Small gear shops and repair works cut spur and helical gears in batches of ten to a few hundred. They need a gear hobbing machine that one setter can change over to a new gear and then leave to finish each cycle alone. It will work two shifts in ordinary workshops, under cutting oil and among chips. Owners expect to keep it for decades. Their own fitters must be able to repair it with parts that they can make or buy from any dealer in bearings and electrical goods.

The machine must take the hobs and work arbors that these shops already own. The arbors are centre-drilled at their free end. The operator must be kept away from the running tool, and spray must stay off the floor.

It is a mid-priced machine: buyers compare prices, but will pay for accuracy that lasts. The maker is a small machine-tool builder. The yearly number can't carry permanent tooling for single pieces, and there are few skilled fitters.

| Target or limit | Value |
|---|---|
| Yearly volume | 30 |
| Gear module | up to 2.5 (ISO 54) |
| Blank diameter | 50 to 130 mm |
| Stack of spur gears cut together | at least 100 mm high |
| Helix angle, either hand | up to 30° |
| Hobs | 80 mm diameter, 110 mm long, bore 27 mm, high-speed steel, 60 to 80 m/min |
| Hob length over which wear can be spread | at least 75 mm |
| Cutting time, 54 teeth, module 2, 20 mm wide, one pass | at most 6 min |
| Gear accuracy | ISO 1328 class 8 |
| Work arbors | Morse 4 shank |
| Space with hoses, doors shut | 2.5 x 1.5 m, 2.4 m high |
| Dry mass | at most 4 t |
| Supply | 3 x 400 V, 50 Hz, 25 A |
| Emergency stop above floor | 0.6 to 1.7 m |

## Design

**What the cut asks for**

1. **Speed and power.** An 80 mm hob at 271 rpm cuts at π × 0.08 × 271 = 68 m/min. I choose a 5.5 kW motor. After losses I count on 165 N m at the hob, which is 165 / 0.04 = 4.1 kN at its teeth. The load case is 4 kN on the arbor. On the largest blank that is 4 × 65 = 260 N m at the table, and I design the table drive for 600 N m to cover shocks.

**Keeping hob and blank in step**

2. **Gears, not electronics.** An electronic gearbox would save the change gears. It would still need a worm drive for 600 N m at 5 rpm, and the owner's fitters couldn't repair its control in twenty years. One motor therefore drives hob, table and feed through gears. With index gears 40/60 × 40/60, one table turn takes 72 × 9/4 / 3 = 54 hob turns, exactly.

3. **A differential for helical gears.** Without it, every helix would need an index ratio that also contains the lead. A bevel differential adds the lead through its own gear train. For spur gears that train is swung clear, and the self-locking lead worm holds the cage.

4. **An index wheel larger than the work.** Its pitch diameter is 72 × 3 = 216 mm, so an error at its rim shrinks to 130/216 = 0.6 of itself on the largest blank. The worm's two flanks have different leads: each millimetre ground off its four 8 mm spacers takes out 0.02 mm of backlash. Moving the worm closer instead would put it out of line with the splined shaft that drives it.

**What moves, and what stands still**

5. **Vertical work axis.** A 130 x 100 mm steel stack weighs about 10 kg. It rests on its arbor while the setter loads it, and chips fall away. A horizontal axis would leave him holding it.

6. **The hob descends and the work moves in.** If the column moved in, the hob and feed drives would both need sliding joints in the bed. With the saddle moving, only the table drive needs one: its worm slides along a splined shaft. The tail column stands on the same saddle, so its centre stays over the table at every centre distance, from 50 to 155 mm.

7. **A cylinder against a stop.** A 5 mm screw would need six turns out and six in to clear a gear by 30 mm. A 50 mm cylinder at 40 bar presses the saddle in with 4 × 1,963 = 7.8 kN, above the 4 kN cutting load. The depth nut on the stop rod has fifteen lines on a 1.5 mm pitch, so a line is 0.1 mm. The stop meets inside a sleeve, where no finger reaches.

**Carrying power to a head that slides, tilts and shifts**

8. **Motor in the bed.** On the slide, its 76 kg would hang on the feed screw, and the table would still need a shaft from the hob. Mitre gears lead the drive up a splined shaft, through the swivel axis and into the head.

9. **Reduction last.** The 22/66 pair sits beside the hob, so the shafts before it, at 812 rpm or 85 rad/s, carry only 5,500 / 85 = 65 N m. In the 20 mm necks of the splined ones that is 16 × 65,000 / (π × 20³) = 41 MPa; with the reduction at the motor it would be 124 MPa. A 160 x 40 mm flywheel on the spindle evens out the cutting shocks.

10. **A bearing at both ends of the arbor.** The hob's bore fixes the arbor at 27 mm. At full shift the cut lies 100 mm from its collar. Held at one end, the bare arbor would bend 4,000 × 100³ / (3 × 210,000 × 26,090) = 0.24 mm. An outboard bronze bush carries the free end, and its support slides off once its two clamp bolts are taken out.

11. **Screw feed.** A 30 x 6 screw and a 1:28 worm give 1.71 mm a table turn, and both are self-locking. A friction clutch that slips at 4 N m protects the feed.

**Frame and guards**

12. **Cast iron boxes.** The bed (GJL-300, walls mostly 22 mm) holds gearbox, motor room and coolant sump. A welded bed would need many plates and oil-tight seams. The column stands on six M16 screws: 4 kN upward at the hob adds at most 4 × 635 / 278 / 2 = 4.6 kN to each of the two nearest.

13. **Two doors to the work room.** An orange guard slides on a rail, and a drop door closes the opening below it. The drop door is 4 mm aluminium and weighs about 26 N with its handle and runners. In 3 mm steel it would weigh about 50 N, all that its friction brake can hold.

**How thirty a year are made**

- Large castings: foam patterns, one for each casting, so there are no core boxes to pay for. The hollows need rounded corners and openings through which the sand comes out. Guide faces are machined; saddle, slide and gibs are also scraped.
- Bed ways: separate 16MnCr5 bars, case-hardened, ground and screwed on, so they can be replaced.
- Shafts: most are 42CrMo4, turned and ground. The two spindles, the pinion shaft and the worms for table, feed and lead are 16MnCr5, case-hardened. Eight shafts run in cartridges of only two lengths, 140 and 260 mm, all in 80 mm bores.
- Gears: 16MnCr5, case-hardened and ground.
- Worm wheels: CuSn12 bronze, teeth milled on five axes. This saves the two special hobs that the three wheels would need.
- Splash guards, drop door and cabinet: laser-cut, bent and painted sheet.
- Pendant box: sand-cast aluminium with one degree of draft.

**Bought**

Motors, pumps, infeed cylinder, valves, clutch, bearings, seals, belts, lubricator, linear guide, switchgear, coded door switches, hob and live centre.

**Order of assembly**

1. Level the bed; dowel and screw on the ways.
2. Fit differential, cartridges, motors, belts and change gears.
3. Build the saddle aside with table and worm; lower it; fit gib, keep plates, cylinder and stop.
4. Align and screw down the column, then ream and dowel it. Lower the slide over spline shaft and feed screw.
5. Build the head on the bench and clamp it to the slide.
6. Align, screw and dowel the tail column; add quill and hydraulics.
7. Add lubrication, guards, cabinet, pendant and wiring; close the covers.

**Check against the brief**

| Target | Verdict |
|---|---|
| 30 a year | Processes chosen for it; not costed, so the mid price isn't shown: parts and hours have to be priced |
| Module 2.5 | The 80 mm hob fits; the heaviest cut has to be worked out against the 165 N m, then tested |
| Blank 50 to 130 mm | Met: 50 mm needs centres of 59 mm, and the saddle reaches 50; up to 155 mm clears the head |
| Stack 100 mm | Met: 100 + 21 approach + 2 run-out = 123 of 180 mm travel |
| Helix 30° | Scale reaches 45° each way; stroke left at 30° is estimated at 110 to 125 mm, to be tested |
| Hobs, 60 to 80 m/min | Met at 68 m/min; pulleys for other speeds in the range aren't in the model and must be added |
| Wear over 75 mm | Met, 88 mm between limit switches |
| 6 min | Met: (20 + 19 + 2) / 8.6 mm/min = 4.8 min |
| Class 8 | To be tested |
| Morse 4 | Missed in part: the shank fits, but the free end must stand about 120 to 200 mm above the socket, and long arbors go in and out with the fixture, for want of room under the raised centre. Shorter arbors need a second fixture with a taller post, whose clearance to the hob has to be worked out; whether shops own any above 200 mm is a question to the buyer |
| Space | Met, about 2.2 x 1.3 x 2.1 m with hoses |
| 4 t dry | Estimated at 3.0 to 3.4 t; to be weighed |
| 25 A | Met: 11 + 3.4 + 0.6 + 0.4 + 0.7 = 16.1 A while cutting; rapid traverse works only with the saddle back |
| Emergency stop | Met, 1.39 m |
| Cycle finishes alone | Not shown: slide and saddle have limit switches, but the circuit's sequence after the cut has to be checked and tested |
| Two shifts, for decades | Open: the ways can be replaced, but the lives of gears and bearings still have to be calculated |
| Repair by the owner | Open: dealers sell bearings and switchgear, but few shops can make the ground mitre gears or the worm wheels; their supply as spares must be settled |

**Weak spots, accepted or still open**

- The lower dog must keep a tilted head off the saddle. At 45° with the drive end down and the hob shifted back, only about 4 mm of stroke is left (estimate). No fixed stop catches a dog set too low; one that suits the tilt must be added.
- A single blank taller than about 75 mm can't be lifted over its arbor under the raised centre. Taller stacks go on gear by gear.
- The machine carries index gears for 54 teeth. Gears for other tooth counts and helices are accessories, not in the model yet. In module 2.5, 54 teeth need a 140 mm blank, so the set for the brief's range must be worked out before release.
- Each worm wheel takes an estimated 2 to 8 hours to cut, and the edges of large sheets are brushed by hand.

I won't release the machine as modelled below. Its work room is open above, so the brief's needs to keep the operator from the running tool and spray off the floor are missed: a fixed polycarbonate roof must keep hands out and spray in, and how it lets the coolant and quill hoses, the shift motor's cable and the travelling tail column through has to be worked out. The taller fixture, the stop for a tilted head, and the pulleys and change gears for other work, all of which the model also lacks, must be ready too, and guard gaps and safety circuit still have to be validated.

design.py (build123d, millimetres) builds the pieces and their assembly, and ends with product, the parts list, where each made piece names the folder of its shop programs. Its other words: bodies: what moves as one, the first standing still; joins: how the copies of a body hold; joints: a tree, each at 0 in the pose drawn; stops: copies that meet at the end of a range; couples: gears, screws, belts and cables; order: each copy with the way it comes from, and how far; show: about six seconds of the product at work; yearly: how many are made in a year; spec: the ratings, loads, sizes and flows of such a product; drives: what moves each axis; tools: tool points with their payload; harnesses: wires and cables with their ends, holds and runs, cut to length; fills: oil, gas, sand, potting or vacuum in a vessel, not drawn; tolerances: datums, sizes and fits that matter, by piece. Part 1 of 10:

FILE: design.py
"""Vertical mechanical gear hobbing machine: module 2.5, work to 155 across, hob 80 x 110, 5.5 kW.

x runs from the bed's left end toward the tail column, y = 0 passes through the work axis, z rises from the floor.
"""

import math
from collections import defaultdict, namedtuple
from contextlib import contextmanager

from build123d import *


X, Y, Z = Vector(1, 0, 0), Vector(0, 1, 0), Vector(0, 0, 1)
ADD, CUT, SIDES, HOME, FLIP = Mode.ADD, Mode.SUBTRACT, (-1, 1), Location(), Rot(180, 0, 0)
# A pattern of screws. seats lie on the joint face; grip: from there to the head; sunk: depth of the counterbore
Screws = namedtuple("Screws", "kind d length grip seats sunk", defaults=[0])


def both(half, middle=0):
    return middle - half, middle + half


def polar(r, degrees):
    return r * math.cos(math.radians(degrees)), r * math.sin(math.radians(degrees))


def seat(point, way=Z, x=None):
    """A place whose z axis points that way."""
    return Location(Plane(Vector(point), x_dir=(Y if abs(way.X) > 0.99 else X) if x is None else x, z_dir=way))


def along(at, z):
    return at * Pos(0, 0, z)


def axis_of(at, way=Z):
    return (at * Pos(way)).position - at.position


def circle_of(at, d, count, start=45):
    return [at * Pos(*polar(d / 2, start + 360 * k / count)) for k in range(count)]


def grid_of(at, us, vs):
    return [at * Pos(u, v) for u in us for v in vs]


def border_of(at, us, vs):
    return [at * Pos(u, v) for u in us for v in vs if u in (us[0], us[-1]) or v in (vs[0], vs[-1])]


def repeated(screws, places):
    return screws._replace(seats=[at * s for at in places for s in screws.seats])


def spread(ends, count):
    return [ends[0] + (ends[1] - ends[0]) * k / (count - 1) for k in range(count)]


def inset(ends, by):
    return ends[0] + by, ends[1] - by


def on_side(side, *ys):
    return sorted(side * y for y in ys)


# -------------------- fits and standard parts
TIGHT, PRESSED, SHRUNK, SLIP, RUN, EDGE = 0.01, 0.06, 0.08, 0.02, 0.05, 0.5  # TIGHT: bearing seats; PRESSED: bronze bushes
PITCH = {3: 0.5, 4: 0.7, 5: 0.8, 6: 1, 8: 1.25, 10: 1.5, 12: 1.75, 16: 2, 20: 2.5}
CLEARANCE = {3: 3.4, 4: 4.5, 5: 5.5, 6: 6.6, 8: 9, 10: 11, 12: 13.5, 16: 17.5, 20: 22}
COUNTERBORE = {4: 8, 5: 10, 6: 11, 8: 14, 10: 18, 12: 20, 16: 26}
CAP_HEAD = {4: (7, 3), 5: (8.5, 4), 6: (10, 5), 8: (13, 6), 10: (16, 8), 12: (18, 10), 16: (24, 14)}  # across, key
BUTTON_HEAD = {4: (7.6, 2.2, 2.5), 5: (9.5, 2.75, 3), 6: (10.5, 3.3, 4), 8: (14, 4.4, 5)}  # across, high, key
HEX_HEAD = {6: (10, 4, 5.2), 8: (13, 5.3, 6.8), 10: (16, 6.4, 8.4), 12: (18, 7.5, 10.8), 16: (24, 10, 14.8), 20: (30, 12.5, 18)}  # flats, head, nut
G18, G14, G12 = (9.73, 0.907), (13.16, 1.337), (20.96, 1.814)  # ISO 228 pipe threads
STUDS = {G18: 8, G14: 12, G12: 14}  # ISO 1179 stud ends; they seal on the face of the port
CLOSE_IN, DOWEL_D, DOWEL_SUNK = 0.05, 10, 16  # CLOSE_IN: what a bronze bush's bore loses when it is pressed in
KEYS = {14: (5, 5, 3, 2.3), 25: (8, 7, 4, 3.3), 27: (7, 7, 4.5, 2.8), 38: (10, 8, 5, 3.3), 40: (12, 8, 5, 3.3), 45: (14, 9, 5.5, 3.8), 85: (14, 9, 5.5, 3.8)}  # wide, high, in shaft, in hub
BEARINGS = {"6205": (25, 52, 15), "7205": (25, 52, 15), "6007": (35, 62, 14), "6010": (50, 80, 16),
            "32007": (35, 62, 18), "32009": (45, 75, 20), "32014": (70, 110, 25), "32020": (100, 150, 32)}
HOUSINGS = {number: d - TIGHT for number, (_, d, _) in BEARINGS.items()}  # M7
LOCK_NUTS = {"KMK7": (35, 1.5, 52, 9), "KMK14": (70, 2, 92, 12)}  # thread, pitch, across, high
LOCK_WASHERS = {5: (5.3, 9, 0.6), 8: (8.4, 13, 0.8), 12: (13, 18, 1.1)}  # hole, across, thick
CLINCH_NUTS = {5: (6.4, 8.7)}  # shank, body
SPLINE_SHAFT, SPLINE_HUB = (20.7, 24.9, 4.9), (21, 25, 5)  # ISO 14, 6 x 21 x 25: root, tip, width
MORSE_D, MORSE_TAPER, MORSE_L, DRIFT_W, DRIFT_SLOT = 31.267, 0.0519, 102.5, 12.2, (98, 130)  # Morse 4; the slot of DIN 228-2, from the gauge line
PRESSURE, BACKLASH, WORM_BACKLASH, WHEEL_BACKLASH = math.radians(20), 0.15, 0.2, 0.03
GASKET_T, GASKET_GAP, WIPER_T, WIPER_PLATE_T, GIB_T = 1, 0.85, 4, 2, 8
GIB_ROOM, GIB_SEAL = 0.5, (6, 2)  # behind a flat gib, whose screws set its play; hole and cord of the ring that takes the oil across
OIL_GROOVE, OIL_WAY_D, OIL_SPOT, PLUG_SUNK = (3, 1.5), 4, (6, 3.5), 5.7  # wide and deep
LEAD_IN_L, LEAD_IN_ANGLE = 2.5, 20  # ISO 3601-2, where an O-ring slides in
LEAD_IN_RISE = LEAD_IN_L * math.tan(math.radians(LEAD_IN_ANGLE))
TICK, GRAVER = 0.3, 1.1  # the depth of a scale's lines, and of the vee that cuts them

# -------------------- main axes
WORK_X, HOB_X, HOB_Z = 1032, 897, 1213
AXIAL, RADIAL, SHIFT, SWIVEL, QUILL_STROKE = 180, (-85, 20), 45, 45, 100
# The lower dog is set to keep the tilted head off the saddle. Stroke at 18, 30 and 45 degrees: outboard end down 170, 125, 85; drive end down 170, 110 and, with the hob shifted forward, 50

# -------------------- bed
BED_L, BED_HALF, SOLE_Z, PLINTH_Z, TRAY_Z, RIM_Z, WALL = 1710, 360, 8, 222, 420, 475, 22
WING_X, WING_HALF, SEAM_Z, SILL_Z = 228, 430, 712, 210
BOX_END_X, STEP_X, STEP_Z, SHELF_Z, SEAT_Z, FOOT_HALF = 690, 598, 790, 812, 855, 200
PEDESTAL_END, PEDESTAL_HALF = 1614, 185
WAY_X, WAY_Y, WAY_Z = (700, 1720), (135, 205), (655, 695)
POCKETS_X, POCKET_W, POCKET_Z, POCKET_DEPTH = (242, 1481), 130, (50, 108), 90
POCKETS = [(x, s, half) for x, half in zip(POCKETS_X, (WING_HALF, BED_HALF)) for s in SIDES]
FEET = [seat((x, s * (half - 50), SOLE_Z), -Z) for x, s, half in POCKETS]
SUMP_GLASS = seat((1222, -BED_HALF, 148), -Y)
GEARBOX_FLOOR, GEARBOX_FRONT, MOTOR_FLOOR = 490, -100, 50
GEAR_OPENING, MOTOR_OPENING = (both(385), (400, 885)), ((262, 590), (125, 462))
PULLEY_WINDOW, PULLEY_PIT = ((290, 560), (SILL_Z + 4, 410)), ((335, 500), (-380, -280))  # for the take-up of the belts and the motor's air
GEARBOX_OPENING, SUMP_OPENING = ((420, 640), (530, 750)), ((900, 1200), (250, 380))
PUMP_AT, STRAINER_AT, DRAIN_D = seat((1610, 272, TRAY_Z + 12)), seat((1000, -262, TRAY_Z)), 90
PUMP_OUTLET, CYLINDER_Z, CYLINDER_PORTS, STOP_Y = seat((-80, 0, 32), -X), 640, grid_of(Pos(0, 0, 34), both(16), [0]), -88
CYLINDER_AT, STOP_AT = (seat((PEDESTAL_END, y, CYLINDER_Z), X) for y in (0, STOP_Y))
OIL_PLUGS = {"Oil filler": seat((330, 250, SHELF_Z)), "Oil sight glass": seat((330, WING_HALF, 635), Y), "Drain plug": seat((330, WING_HALF, GEARBOX_FLOOR + 22), Y)}
GEAR_ROOM_DRAIN = seat((60, WING_HALF, SOLE_Z + WALL + 12), Y)
# Chips slide down a ramp between the ways, through three windows into the rear tray, and are washed into a basket
RAMP_Z, CHIP_WINDOWS, BASKET, BASKET_DEPTH = 600, (830, 1110, 1400), ((1260, 1420), (205, 315)), 130
SUMP_DRAIN = seat((1250, BED_HALF, SOLE_Z + WALL + 10), Y)

# -------------------- drive train
SHAFT_D, COLLAR_D, COLLAR_T, SPACER_BORE, SPACER_D, WASHER_T = 25, 33, 4, 25.2, 32, 4
SHORT, LONG, CARTRIDGE_D, CARTRIDGE_MOUTH, FLANGE_D, FLANGE_T = 140, 260, 80, 82, 116, 14
MITRE_MODULE, MITRE_TEETH, MITRE_FACE, MITRE_FRONT, MITRE_BACK, PLANET_BACK = 4, 18, 16, 28, 58, 44
MITRE_L, MITRE_KEY, GEAR_KEY = MITRE_BACK - MITRE_FRONT, 22, 18
DRIVE_X, DRIVE_Z, FEED_X = 527, 640, 402
REACH = LONG + COLLAR_T + MITRE_BACK  # from a long cartridge's face to the apex of its mitre
FACE_X = DRIVE_X - REACH
GEAR_WALL_X, WELL_Y, BOSS_Z = FACE_X + FLANGE_T, FLANGE_T - REACH, DRIVE_Z + MITRE_BACK + SHORT - FLANGE_T
CABLE_WAY, CABLE_WAY_D = seat((GEAR_WALL_X, -200, 445), -X), 70
JOURNAL_D, JOURNAL_L, CAGE_D, CAGE_TEETH, PIN_D, DIFF_BORE, DIFF_FLANGE = 30, 40, 128, 62, 20, 164, (216, 176)
DIFF_Y, HUB_END = 2 * MITRE_BACK + JOURNAL_L, MITRE_BACK + JOURNAL_L - 1
THRUST_T, CAGE_OIL_WAYS = 1.5, circle_of(Pos(0, 0, MITRE_BACK + 10), 80, 4)
DIFF_WALLS_Y = ((DIFF_Y - HUB_END - 6, DIFF_Y - HUB_END + 16), (DIFF_Y + HUB_END - 26, DIFF_Y + HUB_END - 6))
WORM_MODULE, WORM_D, WORM_L, WHEEL_W, FEED_TEETH, FEED_D, FEED_LEAD = 2.5, 35, 40, 20, 28, 30, 6
INDEX_MODULE, INDEX_TEETH, INDEX_WORM_D, INDEX_Z = 3, 72, 48, 755
INDEX_Y, INDEX_SPLINE_X = (INDEX_MODULE * INDEX_TEETH + INDEX_WORM_D) / 2, (860, 1055)
FEED_Y, FEED_Z = -(WORM_MODULE * FEED_TEETH + WORM_D) / 2, DRIVE_Z + MITRE_FRONT + WHEEL_W / 2
LEAD_Z = DRIVE_Z - (WORM_MODULE * CAGE_TEETH + WORM_D) / 2
SPLINE_Z, FEED_THREAD_Z = (1050, 1316), (945, 1225)
# Each shaft's place lies on the outer face of its cartridge, with x toward its keys.
INPUT_AT, SPLINE_AT, FEED_AT = seat((DRIVE_X, -REACH, DRIVE_Z), -Y), seat((DRIVE_X, 0, BOSS_Z + FLANGE_T), Z, Y), seat((FEED_X, 0, BOSS_Z + FLANGE_T))
DRIVER_AT, INDEX_AT, FEED_WORM_AT, LEAD_AT = (seat((FACE_X, y, z), -X, Z) for y, z in ((2 * DIFF_Y, DRIVE_Z), (INDEX_Y, INDEX_Z), (FEED_Y, FEED_Z), (DIFF_Y, LEAD_Z)))
CARTRIDGES = [INPUT_AT, SPLINE_AT, FEED_AT, DRIVER_AT, INDEX_AT, FEED_WORM_AT, LEAD_AT]
CARTRIDGE_SEATS = [along(at, -FLANGE_T) for at in CARTRIDGES]
DIFF_AT, DIFF_PLATE_AT = seat((DRIVE_X, DIFF_Y, DRIVE_Z), Y), seat((DRIVE_X, DIFF_WALLS_Y[1][1], DRIVE_Z), Y)
CHANGE_MODULE, CHANGE_W, PLANES = 2.5, 22, (31, 53, 97, 119)  # the planes of the change gears, from the cartridges' faces
STUD_D, STUD_COLLAR, STUD_FLATS, QUADRANT_T, QUADRANT_W, QUADRANT_SLOT = 16, 10, 24, 16, 40, (55, 115)
STUD_L, STUD_END, NIPPLE_THREAD = 2 * CHANGE_W + 0.1, 2 * CHANGE_W + 17, 6  # its journal, and the end of its outer thread
SLEEVE_KEY = (KEYS[SHAFT_D][0] - 2 * RUN, 10, 15.5)  # wide; its foot and its top, from the axis
QUADRANT_BOSSES = {train: seat((FACE_X - plane + STUD_COLLAR + QUADRANT_T, y, z), -X)
                   for train, plane, y, z in (("index", PLANES[0], 345, 772), ("feed", PLANES[2], -70, 812), ("lead", PLANES[0], 20, 450),
                                              ("index idler", PLANES[0], 234, 600), ("feed idler", PLANES[2], 45, 833), ("lead idler", PLANES[0], 120, 655))}
CLUTCH_L, CLUTCH_D, CLUTCH_HUB, CLUTCH_ARM = PLANES[3] - PLANES[1] + 2, 82, 45, 70
MOTOR_AT, MOTOR_H, MOTOR_PLATE_T, ROCKER_T = seat((425, -290, 270), -Y), 132, 20, 9  # IEC 132S
MOTOR_PLATE_Z = MOTOR_AT.position.Z - MOTOR_H - MOTOR_PLATE_T
# The motor's plate hinges in the trunnions of the two right studs; the left one, at the hatch, slackens the belts by 20 or takes up 25.
JACK_L, JACK_TOP, MOTOR_PLATE_Y, TRUNNION_W, TRUNNION_REACH, PIVOT_SUNK = 180, 200, (-232, 260), 40, 30, 14
JACKS = [seat((MOTOR_AT.position.X + s * 142, MOTOR_PLATE_Y[end > 0] + end * TRUNNION_REACH, MOTOR_FLOOR), Z, Y * -end) for s, end in ((1, -1), (1, 1), (-1, 1))]  # x: toward the plate
TRUNNIONS, TRUNNION_PIN = [along(at, MOTOR_PLATE_Z - MOTOR_FLOOR) for at in JACKS], seat((TRUNNION_REACH, 0, MOTOR_PLATE_T / 2), -X)
PULLEYS, GROOVES, BELT_Y, INPUT_PULLEY_L, INPUT_NOSE, INPUT_KEY = (112, 200), (-12, 0, 12), -347, 58, 10, 50  # SPZ
RAPID_AT, RAPID_PULLEY, RAPID_BELT_X = seat((GEAR_WALL_X, -205, FEED_Z), -X, Z), 63, 197  # IEC 71 B5

CARTRIDGE_SCREWS = Screws("Cap screw", 8, 20, 5.5, circle_of(Pos(0, 0, -FLANGE_T), 98, 4), 8.5)
END_SCREW = Screws("Cap screw", 8, 16, WASHER_T, [HOME])
CAGE_SCREWS = Screws("Cap screw", 6, 20, 10, circle_of(Pos(0, 0, MITRE_BACK), 109, 4, 0))
DIFF_SCREWS = Screws("Cap screw", 8, 25, 12, circle_of(HOME, 194, 4))
CLUTCH_SCREWS = Screws("Cap screw", 6, 25, 15, circle_of(HOME, 64, 3, 0), 7)
QUADRANT_BOLT = Screws("Hex bolt", 12, 35, QUADRANT_T, [HOME])
MOTOR_BOLTS = Screws("Hex bolt", 10, 30, 15, grid_of(seat(MOTOR_AT.position - Z * MOTOR_H), both(108), (89, 229)))
RAPID_PLATE_SCREWS = Screws("Hex bolt", 8, 25, 10, grid_of(HOME, both(100), both(55)))
RAPID_MOTOR_BOLTS = Screws("Hex bolt", 8, 25, 8, circle_of(FLIP, 130, 4))
WAY_SCREWS = Screws("Cap screw", 12, 45, 26, [Pos(x, 0, WAY_Z[0]) for x in spread(inset(WAY_X, 45), 7)], 14)
WAY_SCREW_Y, DOWEL_SLOT = 160, (14, DOWEL_D + RUN)
COLUMN_SCREWS = Screws("Cap screw", 16, 60, 32, grid_of(Pos(0, 0, SEAT_Z), (262, 400, 540), both(181)), 28)
WAY_DOWELS, COLUMN_DOWELS = [Pos(x, 0, WAY_Z[0]) for x in inset(WAY_X, 120)], [Pos(490, -181, SEAT_Z), Pos(310, 181, SEAT_Z)]
GEARBOX_COVER_SCREWS = Screws("Cap screw", 8, 20, 8 + GASKET_GAP, border_of(seat((530, WING_HALF, 640), Y), spread(both(126), 3), spread(both(126), 3)))
MOTOR_COVER_SCREWS = Screws("Button screw", 6, 12, 3, grid_of(seat((426, WING_HALF, 294), Y), both(178), both(176)))
SUMP_COVER_SCREWS = Screws("Cap screw", 6, 16, 5 + GASKET_GAP, border_of(seat((1050, BED_HALF - 5, 315), Y), spread(both(165), 3), both(78)))
PUMP_BOLTS = Screws("Cap screw", 6, 20, 10, circle_of(HOME, 114, 4))
STRAINER_SCREWS = Screws("Button screw", 5, 8, 2, grid_of(HOME, both(58), [0]))
CYLINDER_SCREWS = Screws("Cap screw", 10, 35, 20, grid_of(HOME, both(36), both(36)))
GLASS_SCREWS = Screws("Button screw", 6, 12, 4, grid_of(HOME, [0], both(48)), 3)

# -------------------- saddle and table
SADDLE_X, SADDLE_HALF, SADDLE_TOP, SKIRT_HALF, SKIRT_Z = (836, 1612), 215, 860, 250, (626, 778)
TRAY_D, TABLE_D, TABLE_Z, FIXTURE_D, FIXTURE_T, POST_D, POST_Z = 340, 300, (822, 848), 184, 22, 86, 990
SADDLE_GLASS = seat((1383, -SKIRT_HALF, 703), -Y)
SADDLE_INLET = along(SADDLE_GLASS, -2 * SKIRT_HALF) * FLIP  # oil for the ways
GROOVE_X, GROOVE_Y = [SADDLE_INLET.position.X + 52 * k for k in range(-10, 5)], (177, 203)  # corners of the oil grooves; the outer ones spill over the way's edge
KEEP_T, KEEP_Y, LUG_X = 20, (190, 240), (1280, 1320)
SADDLE_SIDES = (HOME, Pos(sum(SADDLE_X), 0) * Rot(0, 0, 180))
WORK_AT, INDEX_WORM_AT = Pos(WORK_X, 0), seat((WORK_X, INDEX_Y, INDEX_Z), -X, Z)
PLATE_Z, WHEEL_ROOM_D, WHEEL_ROOM_Z, SPINDLE_FOOT, TABLE_BEARINGS_Z = 806, 232, 724, 684, (690, 783)
HUB_Z, RIM_BORE, RIM_W, NOSE_D, NOSE_Z, SPIGOT_D, TABLE_SEAL_GAP = (728, 776), 160, 30, 140, 828, 70, 4.3
INDEX_WORM_L, INDEX_WORM_HALF, SQUARE_FLANGE, SHAFT_TUBE = 60, 75, (110, 80), (40, 3, 164)
# The index worm is duplex: its thread thickens by DUPLEX a mm. Each mm ground off the retainer's spacers takes that much backlash out
DUPLEX, TAKE_UP, WORM_BEARINGS_Z, RETAINER_NOSE, NEEDLES = 0.02, 8, (64, 94), 24, (35, 47, 17)
RETAINER_AT = along(INDEX_WORM_AT, WORK_X - SADDLE_X[0])
RETAINER_Z = WORK_X - SADDLE_X[0] + TAKE_UP  # of its flange, from the middle of the worm
# The depth nut is a barrel that never leaves its sleeve, so the stop faces meet where no finger gets
FINE_20, STOP_END, STOP_FLATS, DEPTH_NUT = (20, 1.5), 1750, (17, 14, 14), (49, 125, 25)  # STOP_FLATS: diameter, across, long; DEPTH_NUT: across, long, its thread
STOP_SLEEVE_D, STOP_SLEEVE_Z = 60, (-118, -104, 6)  # its foot, floor and mouth
STOP_THREAD_Z = (STOP_SLEEVE_Z[1] + DEPTH_NUT[1] - DEPTH_NUT[2] - RADIAL[1] - 2, STOP_END - PEDESTAL_END - STOP_FLATS[2] - 1)
END_WALL_HALF, END_WALL_TOP, TROUGH_COVER_X, SCALE_HALF = 130, 690, (1515, 1640), 40
ROD_D, CYLINDER_L = 28, 240
WIPER_W, WIPER_H, DOG, DOG_TRACKS, LIMIT_BOX = 70, 16, (30, 14, 16), (12, 28), (60, 50, 44)
CAM_L, CAM_LEAD, DOG_SLOT = 14, 4, (12, 120)  # as set, each cam trips its switch 3 before the stop
WHEEL_PLUGS = {"Oil filler": seat((WORK_X, SADDLE_HALF, 794), Y), "Oil sight glass": seat((WORK_X, SKIRT_HALF, 734), Y), "Drain plug": seat((WORK_X - 45, SKIRT_HALF, 725), Y)}  # the index worm's bath
TRAY_SPOUT = (160, 24, 55)  # wide, high, through the wall
SADDLE_WIPERS = [seat((x, y, WAY_Z[1]), X * s, Y * s) for s, x in zip(SIDES, SADDLE_X) for y in both(sum(WAY_Y) / 2)]
RADIAL_SWITCH = seat((1190, PEDESTAL_HALF, WAY_Z[0] - KEEP_T - DOG[2] - 2), Y, -X)
RADIAL_DOGS = [seat((RADIAL_SWITCH.position.X - end - s * CAM_LEAD, PEDESTAL_HALF + track, WAY_Z[0] - RUN - KEEP_T), -Z, X * s) for s, end, track in zip(SIDES, RADIAL, DOG_TRACKS)]

SADDLE_KEEP_SCREWS = Screws("Cap screw", 10, 25, 9, [seat((x, 227, WAY_Z[0] - RUN), -Z) for x in spread(inset(SADDLE_X, 75), 5)], 11)
SADDLE_GIB_SCREWS = Screws("Set screw", 10, 50, 10, [seat((x, SKIRT_HALF, sum(WAY_Z) / 2), Y) for x in spread(inset(SADDLE_X, 60), 4)])
PLATE_SCREWS = Screws("Cap screw", 8, 20, 6, circle_of(Pos(0, 0, PLATE_Z), 256, 6, 0))
SPINDLE_CAP_SCREWS = Screws("Cap screw", 6, 25, 13, circle_of(Pos(0, 0, SPINDLE_FOOT) * FLIP, 136, 4), 7)
TABLE_SCREWS = Screws("Cap screw", 10, 20, 9, circle_of(Pos(0, 0, NOSE_Z), 120, 6, 0), 11)
FIXTURE_SCREWS = Screws("Cap screw", 10, 25, 11, circle_of(Pos(0, 0, TABLE_Z[1]), 160, 4), 11)
SQUARE_SCREWS = Screws("Cap screw", 6, 25, 12, circle_of(HOME, 96, 4))
RETAINER_SCREWS = SQUARE_SCREWS._replace(grip=6, sunk=6)
RIM_SCREWS = Screws("Cap screw", 8, 25, 13.5, circle_of(Pos(0, 0, INDEX_Z - RIM_W / 2), 182, 6, 0), 16.5)
RIM_DOWELS = circle_of(Pos(0, 0, INDEX_Z - RIM_W / 2), 182, 2, 90)
WIPER_SCREWS = Screws("Button screw", 5, 12, WIPER_T + WIPER_PLATE_T, grid_of(HOME, both(22), [9]))
DOG_SCREW = Screws("Cap screw", 5, 16, 10, [HOME], 6)
TRAVEL_DOG_SCREWS = Screws("Cap screw", 5, 16, 6, [Pos(DOG_SLOT[1] - back, 0) for back in (15, 0)])
LIMIT_SCREWS = Screws("Cap screw", 5, 16, 6, grid_of(HOME, both(LIMIT_BOX[0] / 2 + 7), [-LIMIT_BOX[1] / 2]))
TROUGH_COVER_SCREWS = Screws("Button screw", 5, 8, 2, [seat((PEDESTAL_END, y, END_WALL_TOP - 14), X) for y in both(END_WALL_HALF - 10)])

# -------------------- hob column and slide
WING_TOP, COLUMN_TOP, COLUMN_WALL, STEM_X, NECK_HALF, FOOT_T = 1645, 1661, 16, 560, 130, 60
GUIDE_X, GUIDE_Y, GUIDE_FOOT = (600, 640), (68, 160), 800
SLIDE_X, SLIDE_HALF, SLIDE_Z, SLIDE_KEEP_Z = 715, 195, (975, 1400), (1100, 1400)
BRACKET_X, BRACKET_HALF, BRACKET_Z, SLEEVE_SEAT, SLEEVE_Z, NUT_D = 360, 62, 1153, 76, (44, 88), 46
STOP_BAR, CHANNEL_HALF = (25, 180, 30), 94
T_RADIUS, T_SLOT = 128, ((7, 0), (7, -14), (12, -14), (12, -23))  # DIN 650 T-slot 14
SWIVEL_AT, APEX_AT = seat((SLIDE_X, 0, HOB_Z), X, Z), seat((DRIVE_X, 0, HOB_Z), Z, Y)
SWIVEL_SHAFT_AT, FEED_NUT_AT = along(SWIVEL_AT, FLANGE_T), seat((FEED_X, 0, BRACKET_Z), -Z)
SLIDE_SIDES = (HOME, Pos(0, 0, sum(SLIDE_KEEP_Z)) * FLIP)
STOP_BARS = [seat((GUIDE_X[1], 0, z), X) for z in (BRACKET_Z - AXIAL - STOP_BAR[2] / 2, SLIDE_Z[1] + STOP_BAR[2] / 2)]
SLIDE_WIPERS = [seat((GUIDE_X[1], y, SLIDE_Z[1]), Z, -Y) for y in both(127)]
WIPER_RECESS = 15
SLIDE_WIPERS += [seat((GUIDE_X[1], y, SLIDE_Z[0] + WIPER_RECESS), -Z, Y) for y in both(127)]
# Hand holes to the oil tubes
HATCH, HATCH_LAP, HATCHES = (146, 108), 22, [seat((400, GUIDE_Y[1], 995), Y), seat((435, GUIDE_Y[1], 1517), Y), seat((WING_X / 2, WING_HALF, 1050), Y, Z)]
# Oil drips over each change gear, and from under the top cover on feed screw, sliding mitre and splines
GEAR_ROOF_Z, DRIP_BAR_Z, DRIP_D, NOZZLE_L = (905, 920), 1520, 4, 10
GEAR_DRIPS = sorted((Pos(FACE_X - PLANES[plane] - CHANGE_W / 2, y, GEAR_ROOF_Z[1]) for plane, ys in enumerate(((-50, 30, 130, 250), (40, 160, 260, 310), (-40, 10), (20, 140))) for y in ys),
                    key=lambda at: -at.position.Y)
TOP_DRIPS = [Pos(x, 0, DRIP_BAR_Z) for x in (FEED_X, DRIVE_X - 28, DRIVE_X)]
SLIDE_INLET = seat((GUIDE_X[1] + 16, -SLIDE_HALF, 1365), -Y)  # oil for the guides
SLIDE_GROOVE_Y, KEEP_GROOVE_Y, KEEP_OIL_Y = (108, 148), (154, 141), 176  # corners of the oil grooves, and the way to each keep plate
SLIDE_GROOVE_Z = [SLIDE_INLET.position.Z - 50 * k for k in range(8)]
GIB_INLET, GIB_GALLERY = (seat((sum(GUIDE_X) / 2, y, SLIDE_GROOVE_Z[0]), Y) for y in (GUIDE_Y[1] + GIB_T - GIB_ROOM, SLIDE_HALF))  # the gallery is plugged
AXIAL_SWITCH = seat((GUIDE_X[0] - KEEP_T - DOG[2] - 2, GUIDE_Y[1], 1160), Y, Z)
AXIAL_DOGS = [seat((GUIDE_X[0] - RUN - KEEP_T, GUIDE_Y[1] + track, AXIAL_SWITCH.position.Z + end + s * CAM_LEAD), -X, Z * -s) for s, end, track in zip(SIDES, (0, AXIAL), DOG_TRACKS)]

SLIDE_KEEP_SCREWS = Screws("Cap screw", 10, 25, 9, [seat((GUIDE_X[0] - RUN, 182, z), -X) for z in spread(inset(SLIDE_KEEP_Z, 20), 4)], 11)
SLIDE_GIB_SCREWS = Screws("Set screw", 10, 50, 20, [seat((sum(GUIDE_X) / 2, SLIDE_HALF, z), Y) for z in spread((1010, 1340), 3)])
STOP_BAR_SCREWS = Screws("Cap screw", 8, 25, 11, grid_of(HOME, both(80), [0]), 14)
FEED_NUT_SCREWS = Screws("Cap screw", 8, 25, 12, circle_of(HOME, 62, 4))
APRON_SCREWS = Screws("Button screw", 5, 8, 2, grid_of(seat((GUIDE_X[1], 0, 870), X), both(80), both(55)))
HATCH_SCREWS = Screws("Button screw", 5, 8, 2, grid_of(HOME, *(both((size + HATCH_LAP) / 2) for size in HATCH)))
SHUTTER_SCREWS = Screws("Button screw", 6, 12, 3, grid_of(Pos(612, 0, HOB_Z + SLEEVE_SEAT), [0], both(45)))
TOP_COVER_SCREWS = Screws("Button screw", 5, 8, 2, grid_of(Pos(0, 0, COLUMN_TOP), (BRACKET_X - 10, GUIDE_X[0]), both(80)))

# -------------------- hob head; z counts from the hob's axis
HEAD_AT = Pos(0, 0, HOB_Z)
DISC_D, DISC_X, BEAM_X, BEAM_Y, BEAM_HALF, TROUGH_HALF = 300, 740, 746, (-170, 130), 95, 46
DOVETAIL_X, DOVETAIL_HALF, DOVETAIL_ANGLE = (808, 828), 78, 60
CARRIAGE_X, CARRIAGE_HALF, CARRIAGE_FRONT, NOSE_Y = 853, 102, BEAM_Y[0] - SHIFT, 83
CASE_X, CASE_Y, CASE_FLOOR, COVER_Y = (BEAM_X, 994), (BEAM_Y[1] + SHIFT, 245), 200, 275
HEAD_MODULE, HEAD_TEETH, HOB_BEARINGS_Y, FLYWHEEL_D, FLYWHEEL_Y, GUARD_CUP = 2.5, (22, 66), (95, 248), 160, (282, 322), (194, 166, 352)
PINION_X, SOCKET_Y, SPINDLE_END = HOB_X - HEAD_MODULE * sum(HEAD_TEETH) / 2, 82, FLYWHEEL_Y[1] + 11
HOB_D, HOB_L, HOB_BORE, DRIVE_FLATS, ARBOR_SLEEVE_D, ARBOR_NUT_Y = 80, 110, 27, 32, 40, -200
ARBOR_FLATS = DRIVE_FLATS - 0.2  # they only drive; the taper centres the arbor
SUPPORT_Y, SUPPORT_D, SUPPORT_FOOT, BUSH_D, CAP_D, CLAMP = (CARRIAGE_FRONT - 2, -137), 104, 875, 50, 108, (44, 36, 20)
SECTOR_MODULE, SECTOR_TEETH, SETTING_D, SETTING_L, SETTING_X, JOURNAL_10, WORM_BLOCK_W = 2, 148, 22, 28, 730, 10, 16
SHIFT_D, SHIFT_LEAD, SHIFT_NUT = 16, 4, (28, 40)
# Places on the head's shafts: z is the machine's y
HOB_AT, PINION_AT, SHIFT_AT = (seat((x, 0, z), Y) for x, z in ((HOB_X, 0), (PINION_X, 0), (776, -70)))
SLEEVE_AT, TENON_AT = along(PINION_AT, SLEEVE_SEAT), seat((CARRIAGE_X - KEYS[40][2], sum(SUPPORT_Y) / 2, 0), X)
SETTING_AT = seat((SETTING_X, 0, HOB_Z - (SECTOR_MODULE * SECTOR_TEETH + SETTING_D) / 2), -Y, Z)
WORM_BLOCKS = [seat((SLIDE_X, y, SETTING_AT.position.Z), X) for y in both(SETTING_L / 2 + 4.1 + WORM_BLOCK_W / 2)]
T_ANGLES = (-30, 30, -150, 150)  # from the top
CLAMPS = [seat((SUPPORT_FOOT, sum(SUPPORT_Y) / 2, z), X) for z in both(82)]
COOLANT_AT, COCK_L, COOLANT_POST = seat((772, 28, BEAM_HALF)) * Rot(0, 0, -28), 185, (36, 80, 120)  # across, up to its head, high
NOZZLE_LINKS, LINK_L = (0, 6, 12, 18, 20, 20, 20, 20, 26, 36, 48), 17  # degrees below level
HEAD_PLUG_Y, HEAD_OIL_Z = 222, -38  # the spur gears' bath and its level
HEAD_PLUGS = {"Oil filler": seat((HOB_X, HEAD_PLUG_Y, CARRIAGE_HALF)), "Oil sight glass": seat((CASE_X[1], HEAD_PLUG_Y, HEAD_OIL_Z), X)}
HEAD_DRAIN = seat((HOB_X, CASE_FLOOR + 7, -CARRIAGE_HALF), -Z)  # at the bath's lowest place
BEARING_OIL_WAYS = [seat((HOB_X, CASE_FLOOR + 2, s * 60), Vector(0, 2, s).normalized()) for s in SIDES]  # from the gears to the front bearing and back
SUPPORT_INLET = seat((HOB_X + 12, SUPPORT_Y[1] - 10, SUPPORT_D / 2))
HEAD_INLET = seat((770, -60, BEAM_HALF))  # its oil passes the upper face of the dovetail, then mitres and splines, the lower face and the shift screw
CREST_GROOVE_Y, CREST_GROOVE_Z, OVERFLOW_Y, MITRE_BOSS_D = range(-150, 91, 30), (70, 54), (30, 60), 96
SCALE_ANGLE, VERNIER = SWIVEL + 6, 12  # the swivel's scale has degrees, and its vernier reads 5 minutes

BLOCK_SCREWS = Screws("Cap screw", 6, 25, 15, grid_of(HOME, [0], (-14, -28)), 12)
SHIFT_GIB_SCREWS = Screws("Set screw", 8, 35, 9.5, [seat((sum(DOVETAIL_X) / 2 + EDGE, y, CARRIAGE_HALF)) for y in (-115, -15, 85)])
# Two spring plungers keep the dovetail clamped: it takes 1.7 kN to shift the carriage
GIB_PLUNGERS = SHIFT_GIB_SCREWS._replace(seats=[at * Pos(0, 50) for at in SHIFT_GIB_SCREWS.seats[:2]])
SHIFT_COVER_SCREWS = Screws("Button screw", 5, 8, 2, grid_of(Pos(0, CASE_Y[0] + 12, CARRIAGE_HALF), (772, 796), [0]))
SHIFT_NUT_SCREW = Screws("Set screw", 8, 12, -1, [seat((SHIFT_AT.position.X, BEAM_Y[1] - SHIFT_NUT[1] / 2, -BEAM_HALF), -Z)])
END_PLATE_SCREWS = Screws("Cap screw", 8, 25, 12, [seat((822, CARRIAGE_FRONT, z), -Y) for z in both(93)])
GEAR_COVER_SCREWS = Screws("Cap screw", 8, 25, 11, [seat((x, CASE_Y[1], z), Y) for x, z in ((760, 86), (830, 88), (972, 80), (972, -80), (830, -88), (757, -30))], 19)
COVER_DOWELS = [seat((x, CASE_Y[1], z), Y) for x, z in ((795, 80), (945, -90))]
CUP_SCREWS = Screws("Cap screw", 6, 70, 60, circle_of(Pos(0, 0, COVER_Y), 180, 3, 0), 17)
SHIFT_MOTOR_SCREWS = Screws("Cap screw", 5, 16, 6, grid_of(Pos(0, 0, COVER_Y), both(22), both(22)))
CLAMP_BOLT = Screws("Hex bolt", 10, 55, SUPPORT_FOOT - CARRIAGE_X + CLAMP[2], [Pos(0, 0, CARRIAGE_X - SUPPORT_FOOT)])
CAP_SCREWS = Screws("Cap screw", 8, 16, 3.5, circle_of(Pos(0, 0, SUPPORT_Y[0]) * FLIP, 80, 4), 8.5)

# -------------------- tail column and hydraulics
TAIL_X, TAIL_HALF, TAIL_TOP, TAIL_WALL, TAIL_FOOT_T, ARCH_Z = (1205, 1600), 200, 1645, 18, 35, 1428
TAIL_HEAD_D, TAIL_HEAD_Z, QUILL_D, QUILL_Z, CENTRE_TIP = 146, (1405, 1670), 88, (1358, 1658), 1207
BASE_D, BASE_TOP, BARREL_D, BARREL_TOP, BARREL_FLANGE_T, PISTON_D, PISTON_L, GALLERY_R = 156, 1795, 106, 1909, 20, 63, 24, 44
GALLERY_ENDS, CAP_GALLERY = [Pos(GALLERY_R, 0, BASE_TOP) * FLIP, Pos(GALLERY_R, 0, BARREL_TOP)], seat((BARREL_D / 2, 0, BARREL_TOP + 7), X)
TANK_FLOOR, HYDRAULIC_AT = 1395, Pos(1489, 0, 1656)
TANK_PORTS = circle_of(Pos(HYDRAULIC_AT.position.X, 0, TANK_FLOOR - 1), 90, 4, -90)  # pressure and three returns, spot-faced
BULKHEAD, PUMP_PIPE_D, TANK_DRAIN = (-47, 18, 28), 12, seat((1290, TAIL_HALF, TANK_FLOOR + 12), Y)  # BULKHEAD: hose end, floor and mouth of the pipe's socket
TANK_OPENING, TAIL_OPENING = ((1353, 1527), (1423, 1557)), ((1310, 1504), (935, 1235))
HOSE_WAYS, HOSE_WAY_D = [seat((x, TAIL_HALF, 1300), Y) for x in (1290, 1330, 1490, 1530)], 32
TANK_GLASS, TANK_FILLER, TANK_GLASS_L = seat((1574, -TAIL_HALF, 1500), -Y), Pos(1310, 120, TAIL_TOP), 190
QUILL_PORTS = [seat((s * (BASE_D / 2 - 1), 0, BASE_TOP - 12), X * s) for s in SIDES]  # lifts, lowers
DOOR_STRIP, LOADER_RAIL, LOADER_KEY = ((1232, 1272), (1184, 1624)), ((1180, 1205), (1000, 1356)), ((1135, 1180), (900, 1221))
# The valve panel's z points out of the manifold's face, and its y is the machine's z.
PANEL_X, PANEL_HALF, PANEL_Z, PANEL_DEPTH, PANEL_WALL, VALVE_PLATE = 1405, 130, (866, 1378), 33, 8, (both(95), (906, 1182))
PANEL_AT, RAISED = seat((PANEL_X, -TAIL_HALF - PANEL_DEPTH, 0), -Y), (both(103), (893, 1345))
VALVE_PADS_Z, VALVE_HATCH = (935, VALVE_PLATE[1][1]), Pos(0, 1260, PANEL_WALL)  # the hatch opens on the pressure hose
MANIFOLD, MANIFOLD_T, LAYERS, GALLERY_D, PANEL_FACE = (both(85), (1000, 1170)), 60, (-22, -42), 8, PANEL_WALL + 2
ISOLATORS, THROTTLES, TAIL_VALVE_AT = [Pos(s * 46, 1125) * Rot(0, 0, -s * 12) for s in SIDES], grid_of(HOME, both(46), [1031]), Pos(0, 960)
TAIL_VALVE_PORTS = [*grid_of(HOME, both(18), both(18)), HOME]  # A, P, B, T, gauge
behind = lambda at: along(at, -MANIFOLD_T) * FLIP
NG6_AT = behind(Pos(0, 1075)) * Pos(-21.5, 15.5)  # ISO 4401
NG6_PORTS = {port: NG6_AT * Pos(x, -y) for port, x, y in (("T", 21.5, 5.1), ("A", 12.7, 15.5), ("B", 30.2, 15.5), ("P", 21.5, 25.9))}
PRESSURE_VALVES = {"Relief valve": behind(Pos(0, 1115)), "Reducing valve": behind(Pos(0, 1145))}
MANIFOLD_PORTS = [seat((0, MANIFOLD[1][1], LAYERS[1]), Y), *(behind(at) for at in (Pos(0, 1025), *THROTTLES, ISOLATORS[1]))]  # P, T, A, B, second gauge
GALLERIES = [*((seat((s * 85, 1075, LAYERS[0]), X * s), 79) for s in SIDES), *((seat((s * 46, MANIFOLD[1][0], LAYERS[0]), -Y), 82) for s in SIDES),
             (seat((0, MANIFOLD[1][0], LAYERS[1]), -Y), 68), (seat((-85, 1125, LAYERS[1] + 3), -X), 86)]  # mouth and depth; they are plugged
PANEL_THREAD, FITTING_L, VALVE_L = (22, 1.5), 30, 60

TAIL_SCREWS = Screws("Cap screw", 16, 60, TAIL_FOOT_T, grid_of(Pos(0, 0, SADDLE_TOP), (1262, 1552), both(158)))
TAIL_DOWELS, BARREL_DOWELS, BASE_SPIGOT = [Pos(1310, -158, SADDLE_TOP), Pos(1504, 158, SADDLE_TOP)], circle_of(Pos(0, 0, BASE_TOP), 126, 2, 90), 6
BARREL_SCREWS = Screws("Cap screw", 10, 150, BASE_TOP + BARREL_FLANGE_T - TAIL_HEAD_Z[1] - 11, circle_of(Pos(0, 0, TAIL_HEAD_Z[1]), 126, 4), 11)
BARREL_CAP_SCREWS = Screws("Cap screw", 8, 20, 5, circle_of(Pos(0, 0, BARREL_TOP), 2 * GALLERY_R, 4), 9)
QUILL_SCREW = Screws("Set screw", 12, 45, 11, [seat((WORK_X, TAIL_HEAD_D / 2, 1530), Y)])
HYDRAULIC_BOLTS = Screws("Hex bolt", 10, 40, 24, circle_of(HOME, 165, 4))
TANK_COVER_SCREWS = Screws("Cap screw", 6, 16, 6 + GASKET_GAP, border_of(seat((1440, TAIL_HALF, 1490), Y), spread(both(102), 3), spread(both(82), 3)))
TAIL_COVER_SCREWS = Screws("Button screw", 6, 12, 3, grid_of(seat((1407, TAIL_HALF, 1085), Y), both(112), both(165)))
TANK_GLASS_SCREWS = GLASS_SCREWS._replace(seats=grid_of(HOME, [0], both(TANK_GLASS_L / 2)))
VALVE_COVER_SCREWS = Screws("Cap screw", 6, 16, 4, grid_of(Pos(0, 0, -PANEL_DEPTH), spread(both(PANEL_HALF - 12), 3), inset(PANEL_Z, 13)), 6)
VALVE_PAD_SCREWS = Screws("Cap screw", 6, 20, 8, grid_of(Pos(0, 0, -PANEL_DEPTH), both(PANEL_HALF - 12), (970, 1160)), 6)
MANIFOLD_SCREWS, VALVE_PLATE_SCREWS = (Screws("Button screw", 5, length, grip, grid_of(Pos(0, 0, PANEL_FACE - grip), both(76), [y])) for length, grip, y in ((16, PANEL_FACE, 1160), (8, 2, 920)))
MANIFOLD_FOOT_SCREWS = Screws("Cap screw", 5, 16, 2.5, grid_of(HOME, both(76), [1010]), PANEL_WALL - 2.5)  # under the plate
NG6_SCREWS = Screws("Cap screw", 5, 30, 22, [NG6_AT * Pos(x, -y) for x, y in ((0, 0), (40.5, -0.75), (40.5, 31.75), (0, 31))], 24)
DOOR_STRIP_SCREWS = Screws("Button screw", 6, 12, 3, [seat((DOOR_STRIP[0][0] + 18, -TAIL_HALF, z), -Y) for z in inset(DOOR_STRIP[1], 75)])
LOADER_SCREWS = Screws("Cap screw", 8, 25, 11, [seat((TAIL_X[0], 0, z), -X) for z in inset(LOADER_RAIL[1], 25)], 14)
LOADER_KEY_SCREWS = Screws("Cap screw", 10, 35, 21, [seat((LOADER_RAIL[0][0], 0, z), -X) for z in (1060, 1190)], 24)
LOADER_STOP = Screws("Cap screw", 10, 35, 23, [seat((LOADER_RAIL[0][0], -22, 1335), -X)])

# -------------------- lubrication
LUBRICATOR_AT, FILTER_AT, PRESSURE_SWITCH_AT = (seat((x, -WING_HALF, z), -Y) for x, z in ((140, 445), (160, 850), (82, 1575)))
PIPE_Y, RISER_X, SWITCH_PIPE_X, STEM_U, SOCKET = -452, 95, 46, 25, 8
MAIN_PIPE, BRANCH_PIPE = (8, 1, 16), (6, 1, 12)  # across, wall, bend radius
DISTRIBUTOR, BRANCH_X, BRANCH_Z = ((232, 515), (-227, -202), (SHELF_Z, 862)), (262, 472), 975
BRANCHES = [Pos(x, sum(DISTRIBUTOR[1]) / 2, DISTRIBUTOR[2][1]) for x in spread(BRANCH_X, 16)]
PIPE_ENTRIES = [seat((at.position.X, -GUIDE_Y[1], BRANCH_Z), -Y) for at in BRANCHES]
TEE_AT, OIL_GAUGE_PORT = Pos(RISER_X, PIPE_Y, FILTER_AT.position.Z), seat((376, -GUIDE_Y[1], 1040), -Y)
DISTRIBUTOR_INLET = seat((250, DISTRIBUTOR[1][0], FILTER_AT.position.Z), -Y)
DISTRIBUTOR_END, NIPPLES = seat((DISTRIBUTOR[0][1], sum(DISTRIBUTOR[1]) / 2, FILTER_AT.position.Z), X), [seat((0, 26, z), Y) for z in spread((22, 76), 4)]
OIL_MAIN = [(FILTER_AT.position.X + 55 - SOCKET, PIPE_Y, FILTER_AT.position.Z), *((DISTRIBUTOR_INLET.position.X, y, FILTER_AT.position.Z) for y in (PIPE_Y, DISTRIBUTOR[1][0] - 16 + SOCKET))]
SWITCH_PIPE = [(x, PIPE_Y, z) for x, z in ((RISER_X - 16 + SOCKET, FILTER_AT.position.Z), (SWITCH_PIPE_X, FILTER_AT.position.Z), (SWITCH_PIPE_X, 1385),
                                           (PRESSURE_SWITCH_AT.position.X + STEM_U, 1385), (PRESSURE_SWITCH_AT.position.X + STEM_U, 1425 + SOCKET))]
BRANCH_WAY = [(0, 0, -SOCKET), (0, 0, BRANCH_Z - DISTRIBUTOR[2][1]), (0, 80, BRANCH_Z - DISTRIBUTOR[2][1])]
JETS, JET_L = [at * seat(BRANCH_WAY[-1], Y) for at in BRANCHES], 4
RISER_Z = (LUBRICATOR_AT.position.Z + 20 - SOCKET, FILTER_AT.position.Z - 16 + SOCKET)
LUBRICATOR_NECK = seat((-38, 0, 102), Y)

LUBRICATOR_SCREWS = Screws("Cap screw", 6, 16, 6, grid_of(HOME, both(71), (-293, 12)))
LEVEL_BOLTS = Screws("Hex bolt", 8, 25, 14, grid_of(Pos(0, 0, 120), [-84], (-259, -22)))
FILTER_SCREWS = Screws("Cap screw", 6, 16, 6, grid_of(HOME, both(40), [-28]))
PRESSURE_SWITCH_SCREWS = Screws("Cap screw", 5, 16, 4, grid_of(HOME, both(52), [0]))
DISTRIBUTOR_SCREWS = Screws("Cap screw", 5, 60, DISTRIBUTOR[2][1] - SHELF_Z, [Pos(x, DISTRIBUTOR[1][1] - 5.5, SHELF_Z) for x in inset(BRANCH_X, -23)])
PIPE_BAR_SCREWS = Screws("Button screw", 5, 8, 3, grid_of(Pos(0, 0, SEAT_Z + FOOT_T), (300, 440), [-190]))

# -------------------- doors and guards
DOOR_X, DOOR_TOP, DOOR_WALL, PIVOT_Y, PIVOT_Z, KNUCKLE_L = (230, 668), 783, 8, -436, 472, 30
KNUCKLES_X, DOOR_GLASS = (284, 606), seat((420, -WING_HALF, 572), -Y)
GRILLE, GRILLE_CELLS, GRILLE_BAR = ((256, 627), (242, 421)), 5, 8
GEAR_DOOR, SHEET_T = ((-392, WING_HALF - 4), (380, 900)), 3
GEAR_HINGES, LEAF_T, HINGE_PIN = [Pos(0, WING_HALF, z) for z in (460, 810)], 5, Pos(-9, 9)
DOOR_LATCH, GEAR_LATCH = seat((434, -WING_HALF, 713), -Y, Z), seat((-SHEET_T, -330, 640), -X, -Y)  # x: where the tongue points
SPLASH_X, SPLASH_Z, OPENING_X, OPENING_Z, GUARD_POST_X, REAR_SPLASH_Z = (BOX_END_X, 1215), (492, 1176), (630, 1130), 822, 519, (430, 900, 1100)
GUARD_X, GUARD_Y, GUARD_Z, WINDOW, WINDOW_T = (250, 755), -365, (1178, 1770), ((284, 718), (1210, 1545)), 6
RAIL_X, RAIL_Y, RAIL_Z, ROLLER_D, STAY_X, STOP_BLOCK = (82, 1290), (-345, -315), (1651, 1711), 56, 622, (25, 20, 70)
GUARD_TRAVEL, STAY_H, STOP_REBATE, UNDER_ROLLERS = RAIL_X[1] - GUARD_X[1], 40, (12, 20), RAIL_Z[0] - ROLLER_D - 10
ROLLERS = [seat((x, GUARD_Y, z), -Y) for x in inset(GUARD_X, 43) for z in inset(RAIL_Z, -ROLLER_D / 2)]
# The drop door sinks behind the splash guard, and its handle then lies on the sill. Raised, it closes the opening under the sliding guard
DROP_X, DROP_Y, DROP_T, DROP_FOOT, DROP_TRAVEL, HANDLE_H = (698, 1200), -327, 4, 450, 339, 15

DROP_RAIL_AT, DROP_RAIL_HALF, BACKING_T, RUNNER_L = seat((1172, DROP_Y - 24, 766), Y, Z), 254, 6, 61  # rail and flange blocks of size 15
RUNNERS = [Pos(u, 0) for u in (-218, -126)]
# Left of the shut guard, a clear pane and a partition close the work room to the column
SIDE_PANE, PANE_LAP_X, PANE_POSTS = ((530, 720), (OPENING_Z + 4, UNDER_ROLLERS)), GUARD_X[0] + GUARD_TRAVEL + 15, [seat((612, SHEET_T - BED_HALF, z), Y) for z in (890, 1130)]
PANE_Y = (SHEET_T + 16 - BED_HALF, SHEET_T + 16 + WINDOW_T - BED_HALF)
PARTITION_X, PARTITION_Z = 522, (SHELF_Z + 8, WING_TOP)
# Right of it, the door strip's wing and a shield travel with the tail column, close behind guard and splash guard
WING_Y, SHIELD_Z, SLIDING_GAP = GUARD_Y + 15, (SADDLE_TOP + 5, SPLASH_Z[1] + 5), 6
SCREEN_X, SCREEN_Y, SCREEN_Z, CRANK_Z = (728, SPLASH_X[1]), (SADDLE_HALF, 450), (865, 1500), (740, 820)  # clear
LIP_HALF, TAG = 255, (8, 20, 4)
LAMP_AT, LAMP_FACE = Pos(190, -374, WING_TOP), seat((12, -68, 120), Vector(-0.5, -0.85, 0.15).normalized(), Vector(0.85, -0.5, 0).normalized())
SWITCH_BODY = (70, 24, 30)  # body and head long, across
SWITCH_OUTLET = seat((-SWITCH_BODY[0] - 18, 0, SWITCH_BODY[2] / 2), -X)
DOOR_SWITCHES = {"pulley door": seat((486, -BED_HALF, 808), -Y), "sill": seat((770, -BED_HALF, 795), -Y, Z), "gear door": seat((0, -408, 782), -X, -Z),
                 "guard": seat((GUARD_X[0] + GUARD_TRAVEL - 8, RAIL_Y[1], RAIL_Z[1] - 23), Y)}  # x: toward the head
DOOR_DOG, GEAR_DOOR_DOG = Pos(528, -378, DOOR_TOP), seat((-SHEET_T, -376, 770), -X)
# Each switch answers only to its coded tag, which faces it when the door is shut
READ_HEAD_AT, READ_HEAD = DOOR_SWITCHES["sill"] * Pos(SWITCH_BODY[1] / 2, 0), (18, 24)
TAGS = {"sill": seat((READ_HEAD_AT.position.X, DROP_Y, READ_HEAD_AT.position.Z - DROP_TRAVEL), -Y), "guard": seat((GUARD_X[0] + TAG[0] / 2, RAIL_Y[1] + 15, RAIL_Z[1] + 2), -Z)}
TAG_BAR_AT = seat(TAGS["guard"].position + (Y + Z) * TAG[1] / 2, Y)

LOUVRE_SCREWS = [Screws("Cap screw", 6, 70, 60, [seat((DOOR_X[0] + 9, -BED_HALF, 321), -Y)], 10), Screws("Cap screw", 6, 20, 8, [seat((DOOR_X[1] + 11, -BED_HALF, z), -Y) for z in (245, 458)])]
HINGE_SCREWS = Screws("Button screw", 5, 12, LEAF_T, grid_of(seat((36, 0, 0), Y), [0], both(18)))
SPLASH_SCREWS = [Screws("Button screw", 6, 12, SHEET_T, seats) for seats in ([seat((BOX_END_X, -332, z), X) for z in (520, 730)], [seat((1305, -PEDESTAL_HALF, z), -Y) for z in (490, 575)])]
GUARD_POST_SCREWS = Screws("Button screw", 6, 12, SHEET_T, grid_of(Pos(0, -334, SHELF_Z), (540, 610), [0]))
REAR_SPLASH_SCREWS = Screws("Button screw", 6, 12, SHEET_T, [seat((x, BED_HALF - 5, 450), Y) for x in spread(inset(SPLASH_X, 40), 3)])
WINDOW_SCREWS = Screws("Button screw", 5, 16, SHEET_T, border_of(seat((0, GUARD_Y, 0), -Y), spread(inset(WINDOW[0], -14), 3), (1198, 1305, 1578)))
SCREEN_SCREWS = WINDOW_SCREWS._replace(seats=[seat((x, SCREEN_Y[1], z), Y) for x, z in (*((x, 883) for x in spread((770, 1170), 3)), (1170, 1080))])
PANE_SCREWS = Screws("Button screw", 6, 12, WINDOW_T, [along(at, 16) for at in PANE_POSTS])
PANE_EDGE_SCREWS = PANE_SCREWS._replace(seats=[seat((PARTITION_X + 22, PANE_Y[1], z), -Y) for z in (1230, 1550)])
PARTITION_SCREWS = Screws("Button screw", 6, 12, SHEET_T, [seat((PARTITION_X - 20, -GUIDE_Y[1], z), -Y) for z in spread((960, 1600), 3)])
SHIELD_SCREWS = PARTITION_SCREWS._replace(seats=[seat((TAIL_X[0], -112, z), -X) for z in inset(SHIELD_Z, 45)])
DROP_RAIL_SCREWS = Screws("Cap screw", 4, 16, 10.5, grid_of(HOME, spread((-170, 190), 4), [0]), 4.5)
RUNNER_SCREWS = Screws("Button screw", 5, 12, DROP_T, grid_of(Pos(0, 0, 24), both(15), both(19)))
ROLLER_SCREW = Screws("Cap screw", 8, 16, SHEET_T, [HOME])
RAIL_FOOT_SCREWS = Screws("Cap screw", 8, 16, RAIL_Z[0] - WING_TOP, grid_of(Pos(0, 0, WING_TOP), (100, 200), (-300, -260)))
STAY_SCREWS = Screws("Cap screw", 10, 35, 19, grid_of(Pos(STAY_X, 0, COLUMN_TOP), [0], (-145, -110)), 21)
LAMP_SCREWS = Screws("Cap screw", 5, 16, 4, grid_of(HOME, both(20), [0]))
SWITCH_SCREWS = Screws("Cap screw", 4, 16, 10, grid_of(HOME, (-50, -12), [0]), 20)

# -------------------- cabinet, pendant and cable ways
CABINET_X, CABINET_Y, CABINET_Z, CABINET_T, CABINET_LIP = -206, (-550, 420), (908, 2058), 2, 24
INSTRUMENTS_AT, RECESS, FRAME_W = seat((-104, CABINET_Y[0], 1471), -Y), (160, 700, 22), 14
INSTRUMENTS = {tag: (kind, seat((-90, CABINET_Y[0] + RECESS[2], z), -Y)) for tag, kind, z in (
    ("H8", "White lamp", 1717), ("KT1", "Timer", 1614), ("KT2", "Timer", 1475), ("S13", "Selector", 1355), ("P1", "Counter", 1287), ("S14", "Cam switch", 1163))}
PANEL_LOCK, MAIN_SWITCH_AT = seat((-162, CABINET_Y[0] + RECESS[2], 1466), -Y), seat((0, -485, 1980), X)
METERS, METER_FRONTS = {"Timer": (92, 92), "Counter": (45, 22)}, {"Timer": (96, 96), "Counter": (63, 31)}  # IEC 61554 cut-outs
TIE_BARS, TIE_BAR = grid_of(HOME, [-68], both(220)), (both(6), both(118), (-5, 0))  # the instruments' wires are laced to them
TIE_BAR_SCREWS = Screws("Button screw", 4, 6, CABINET_T, grid_of(HOME, [0], both(110)))
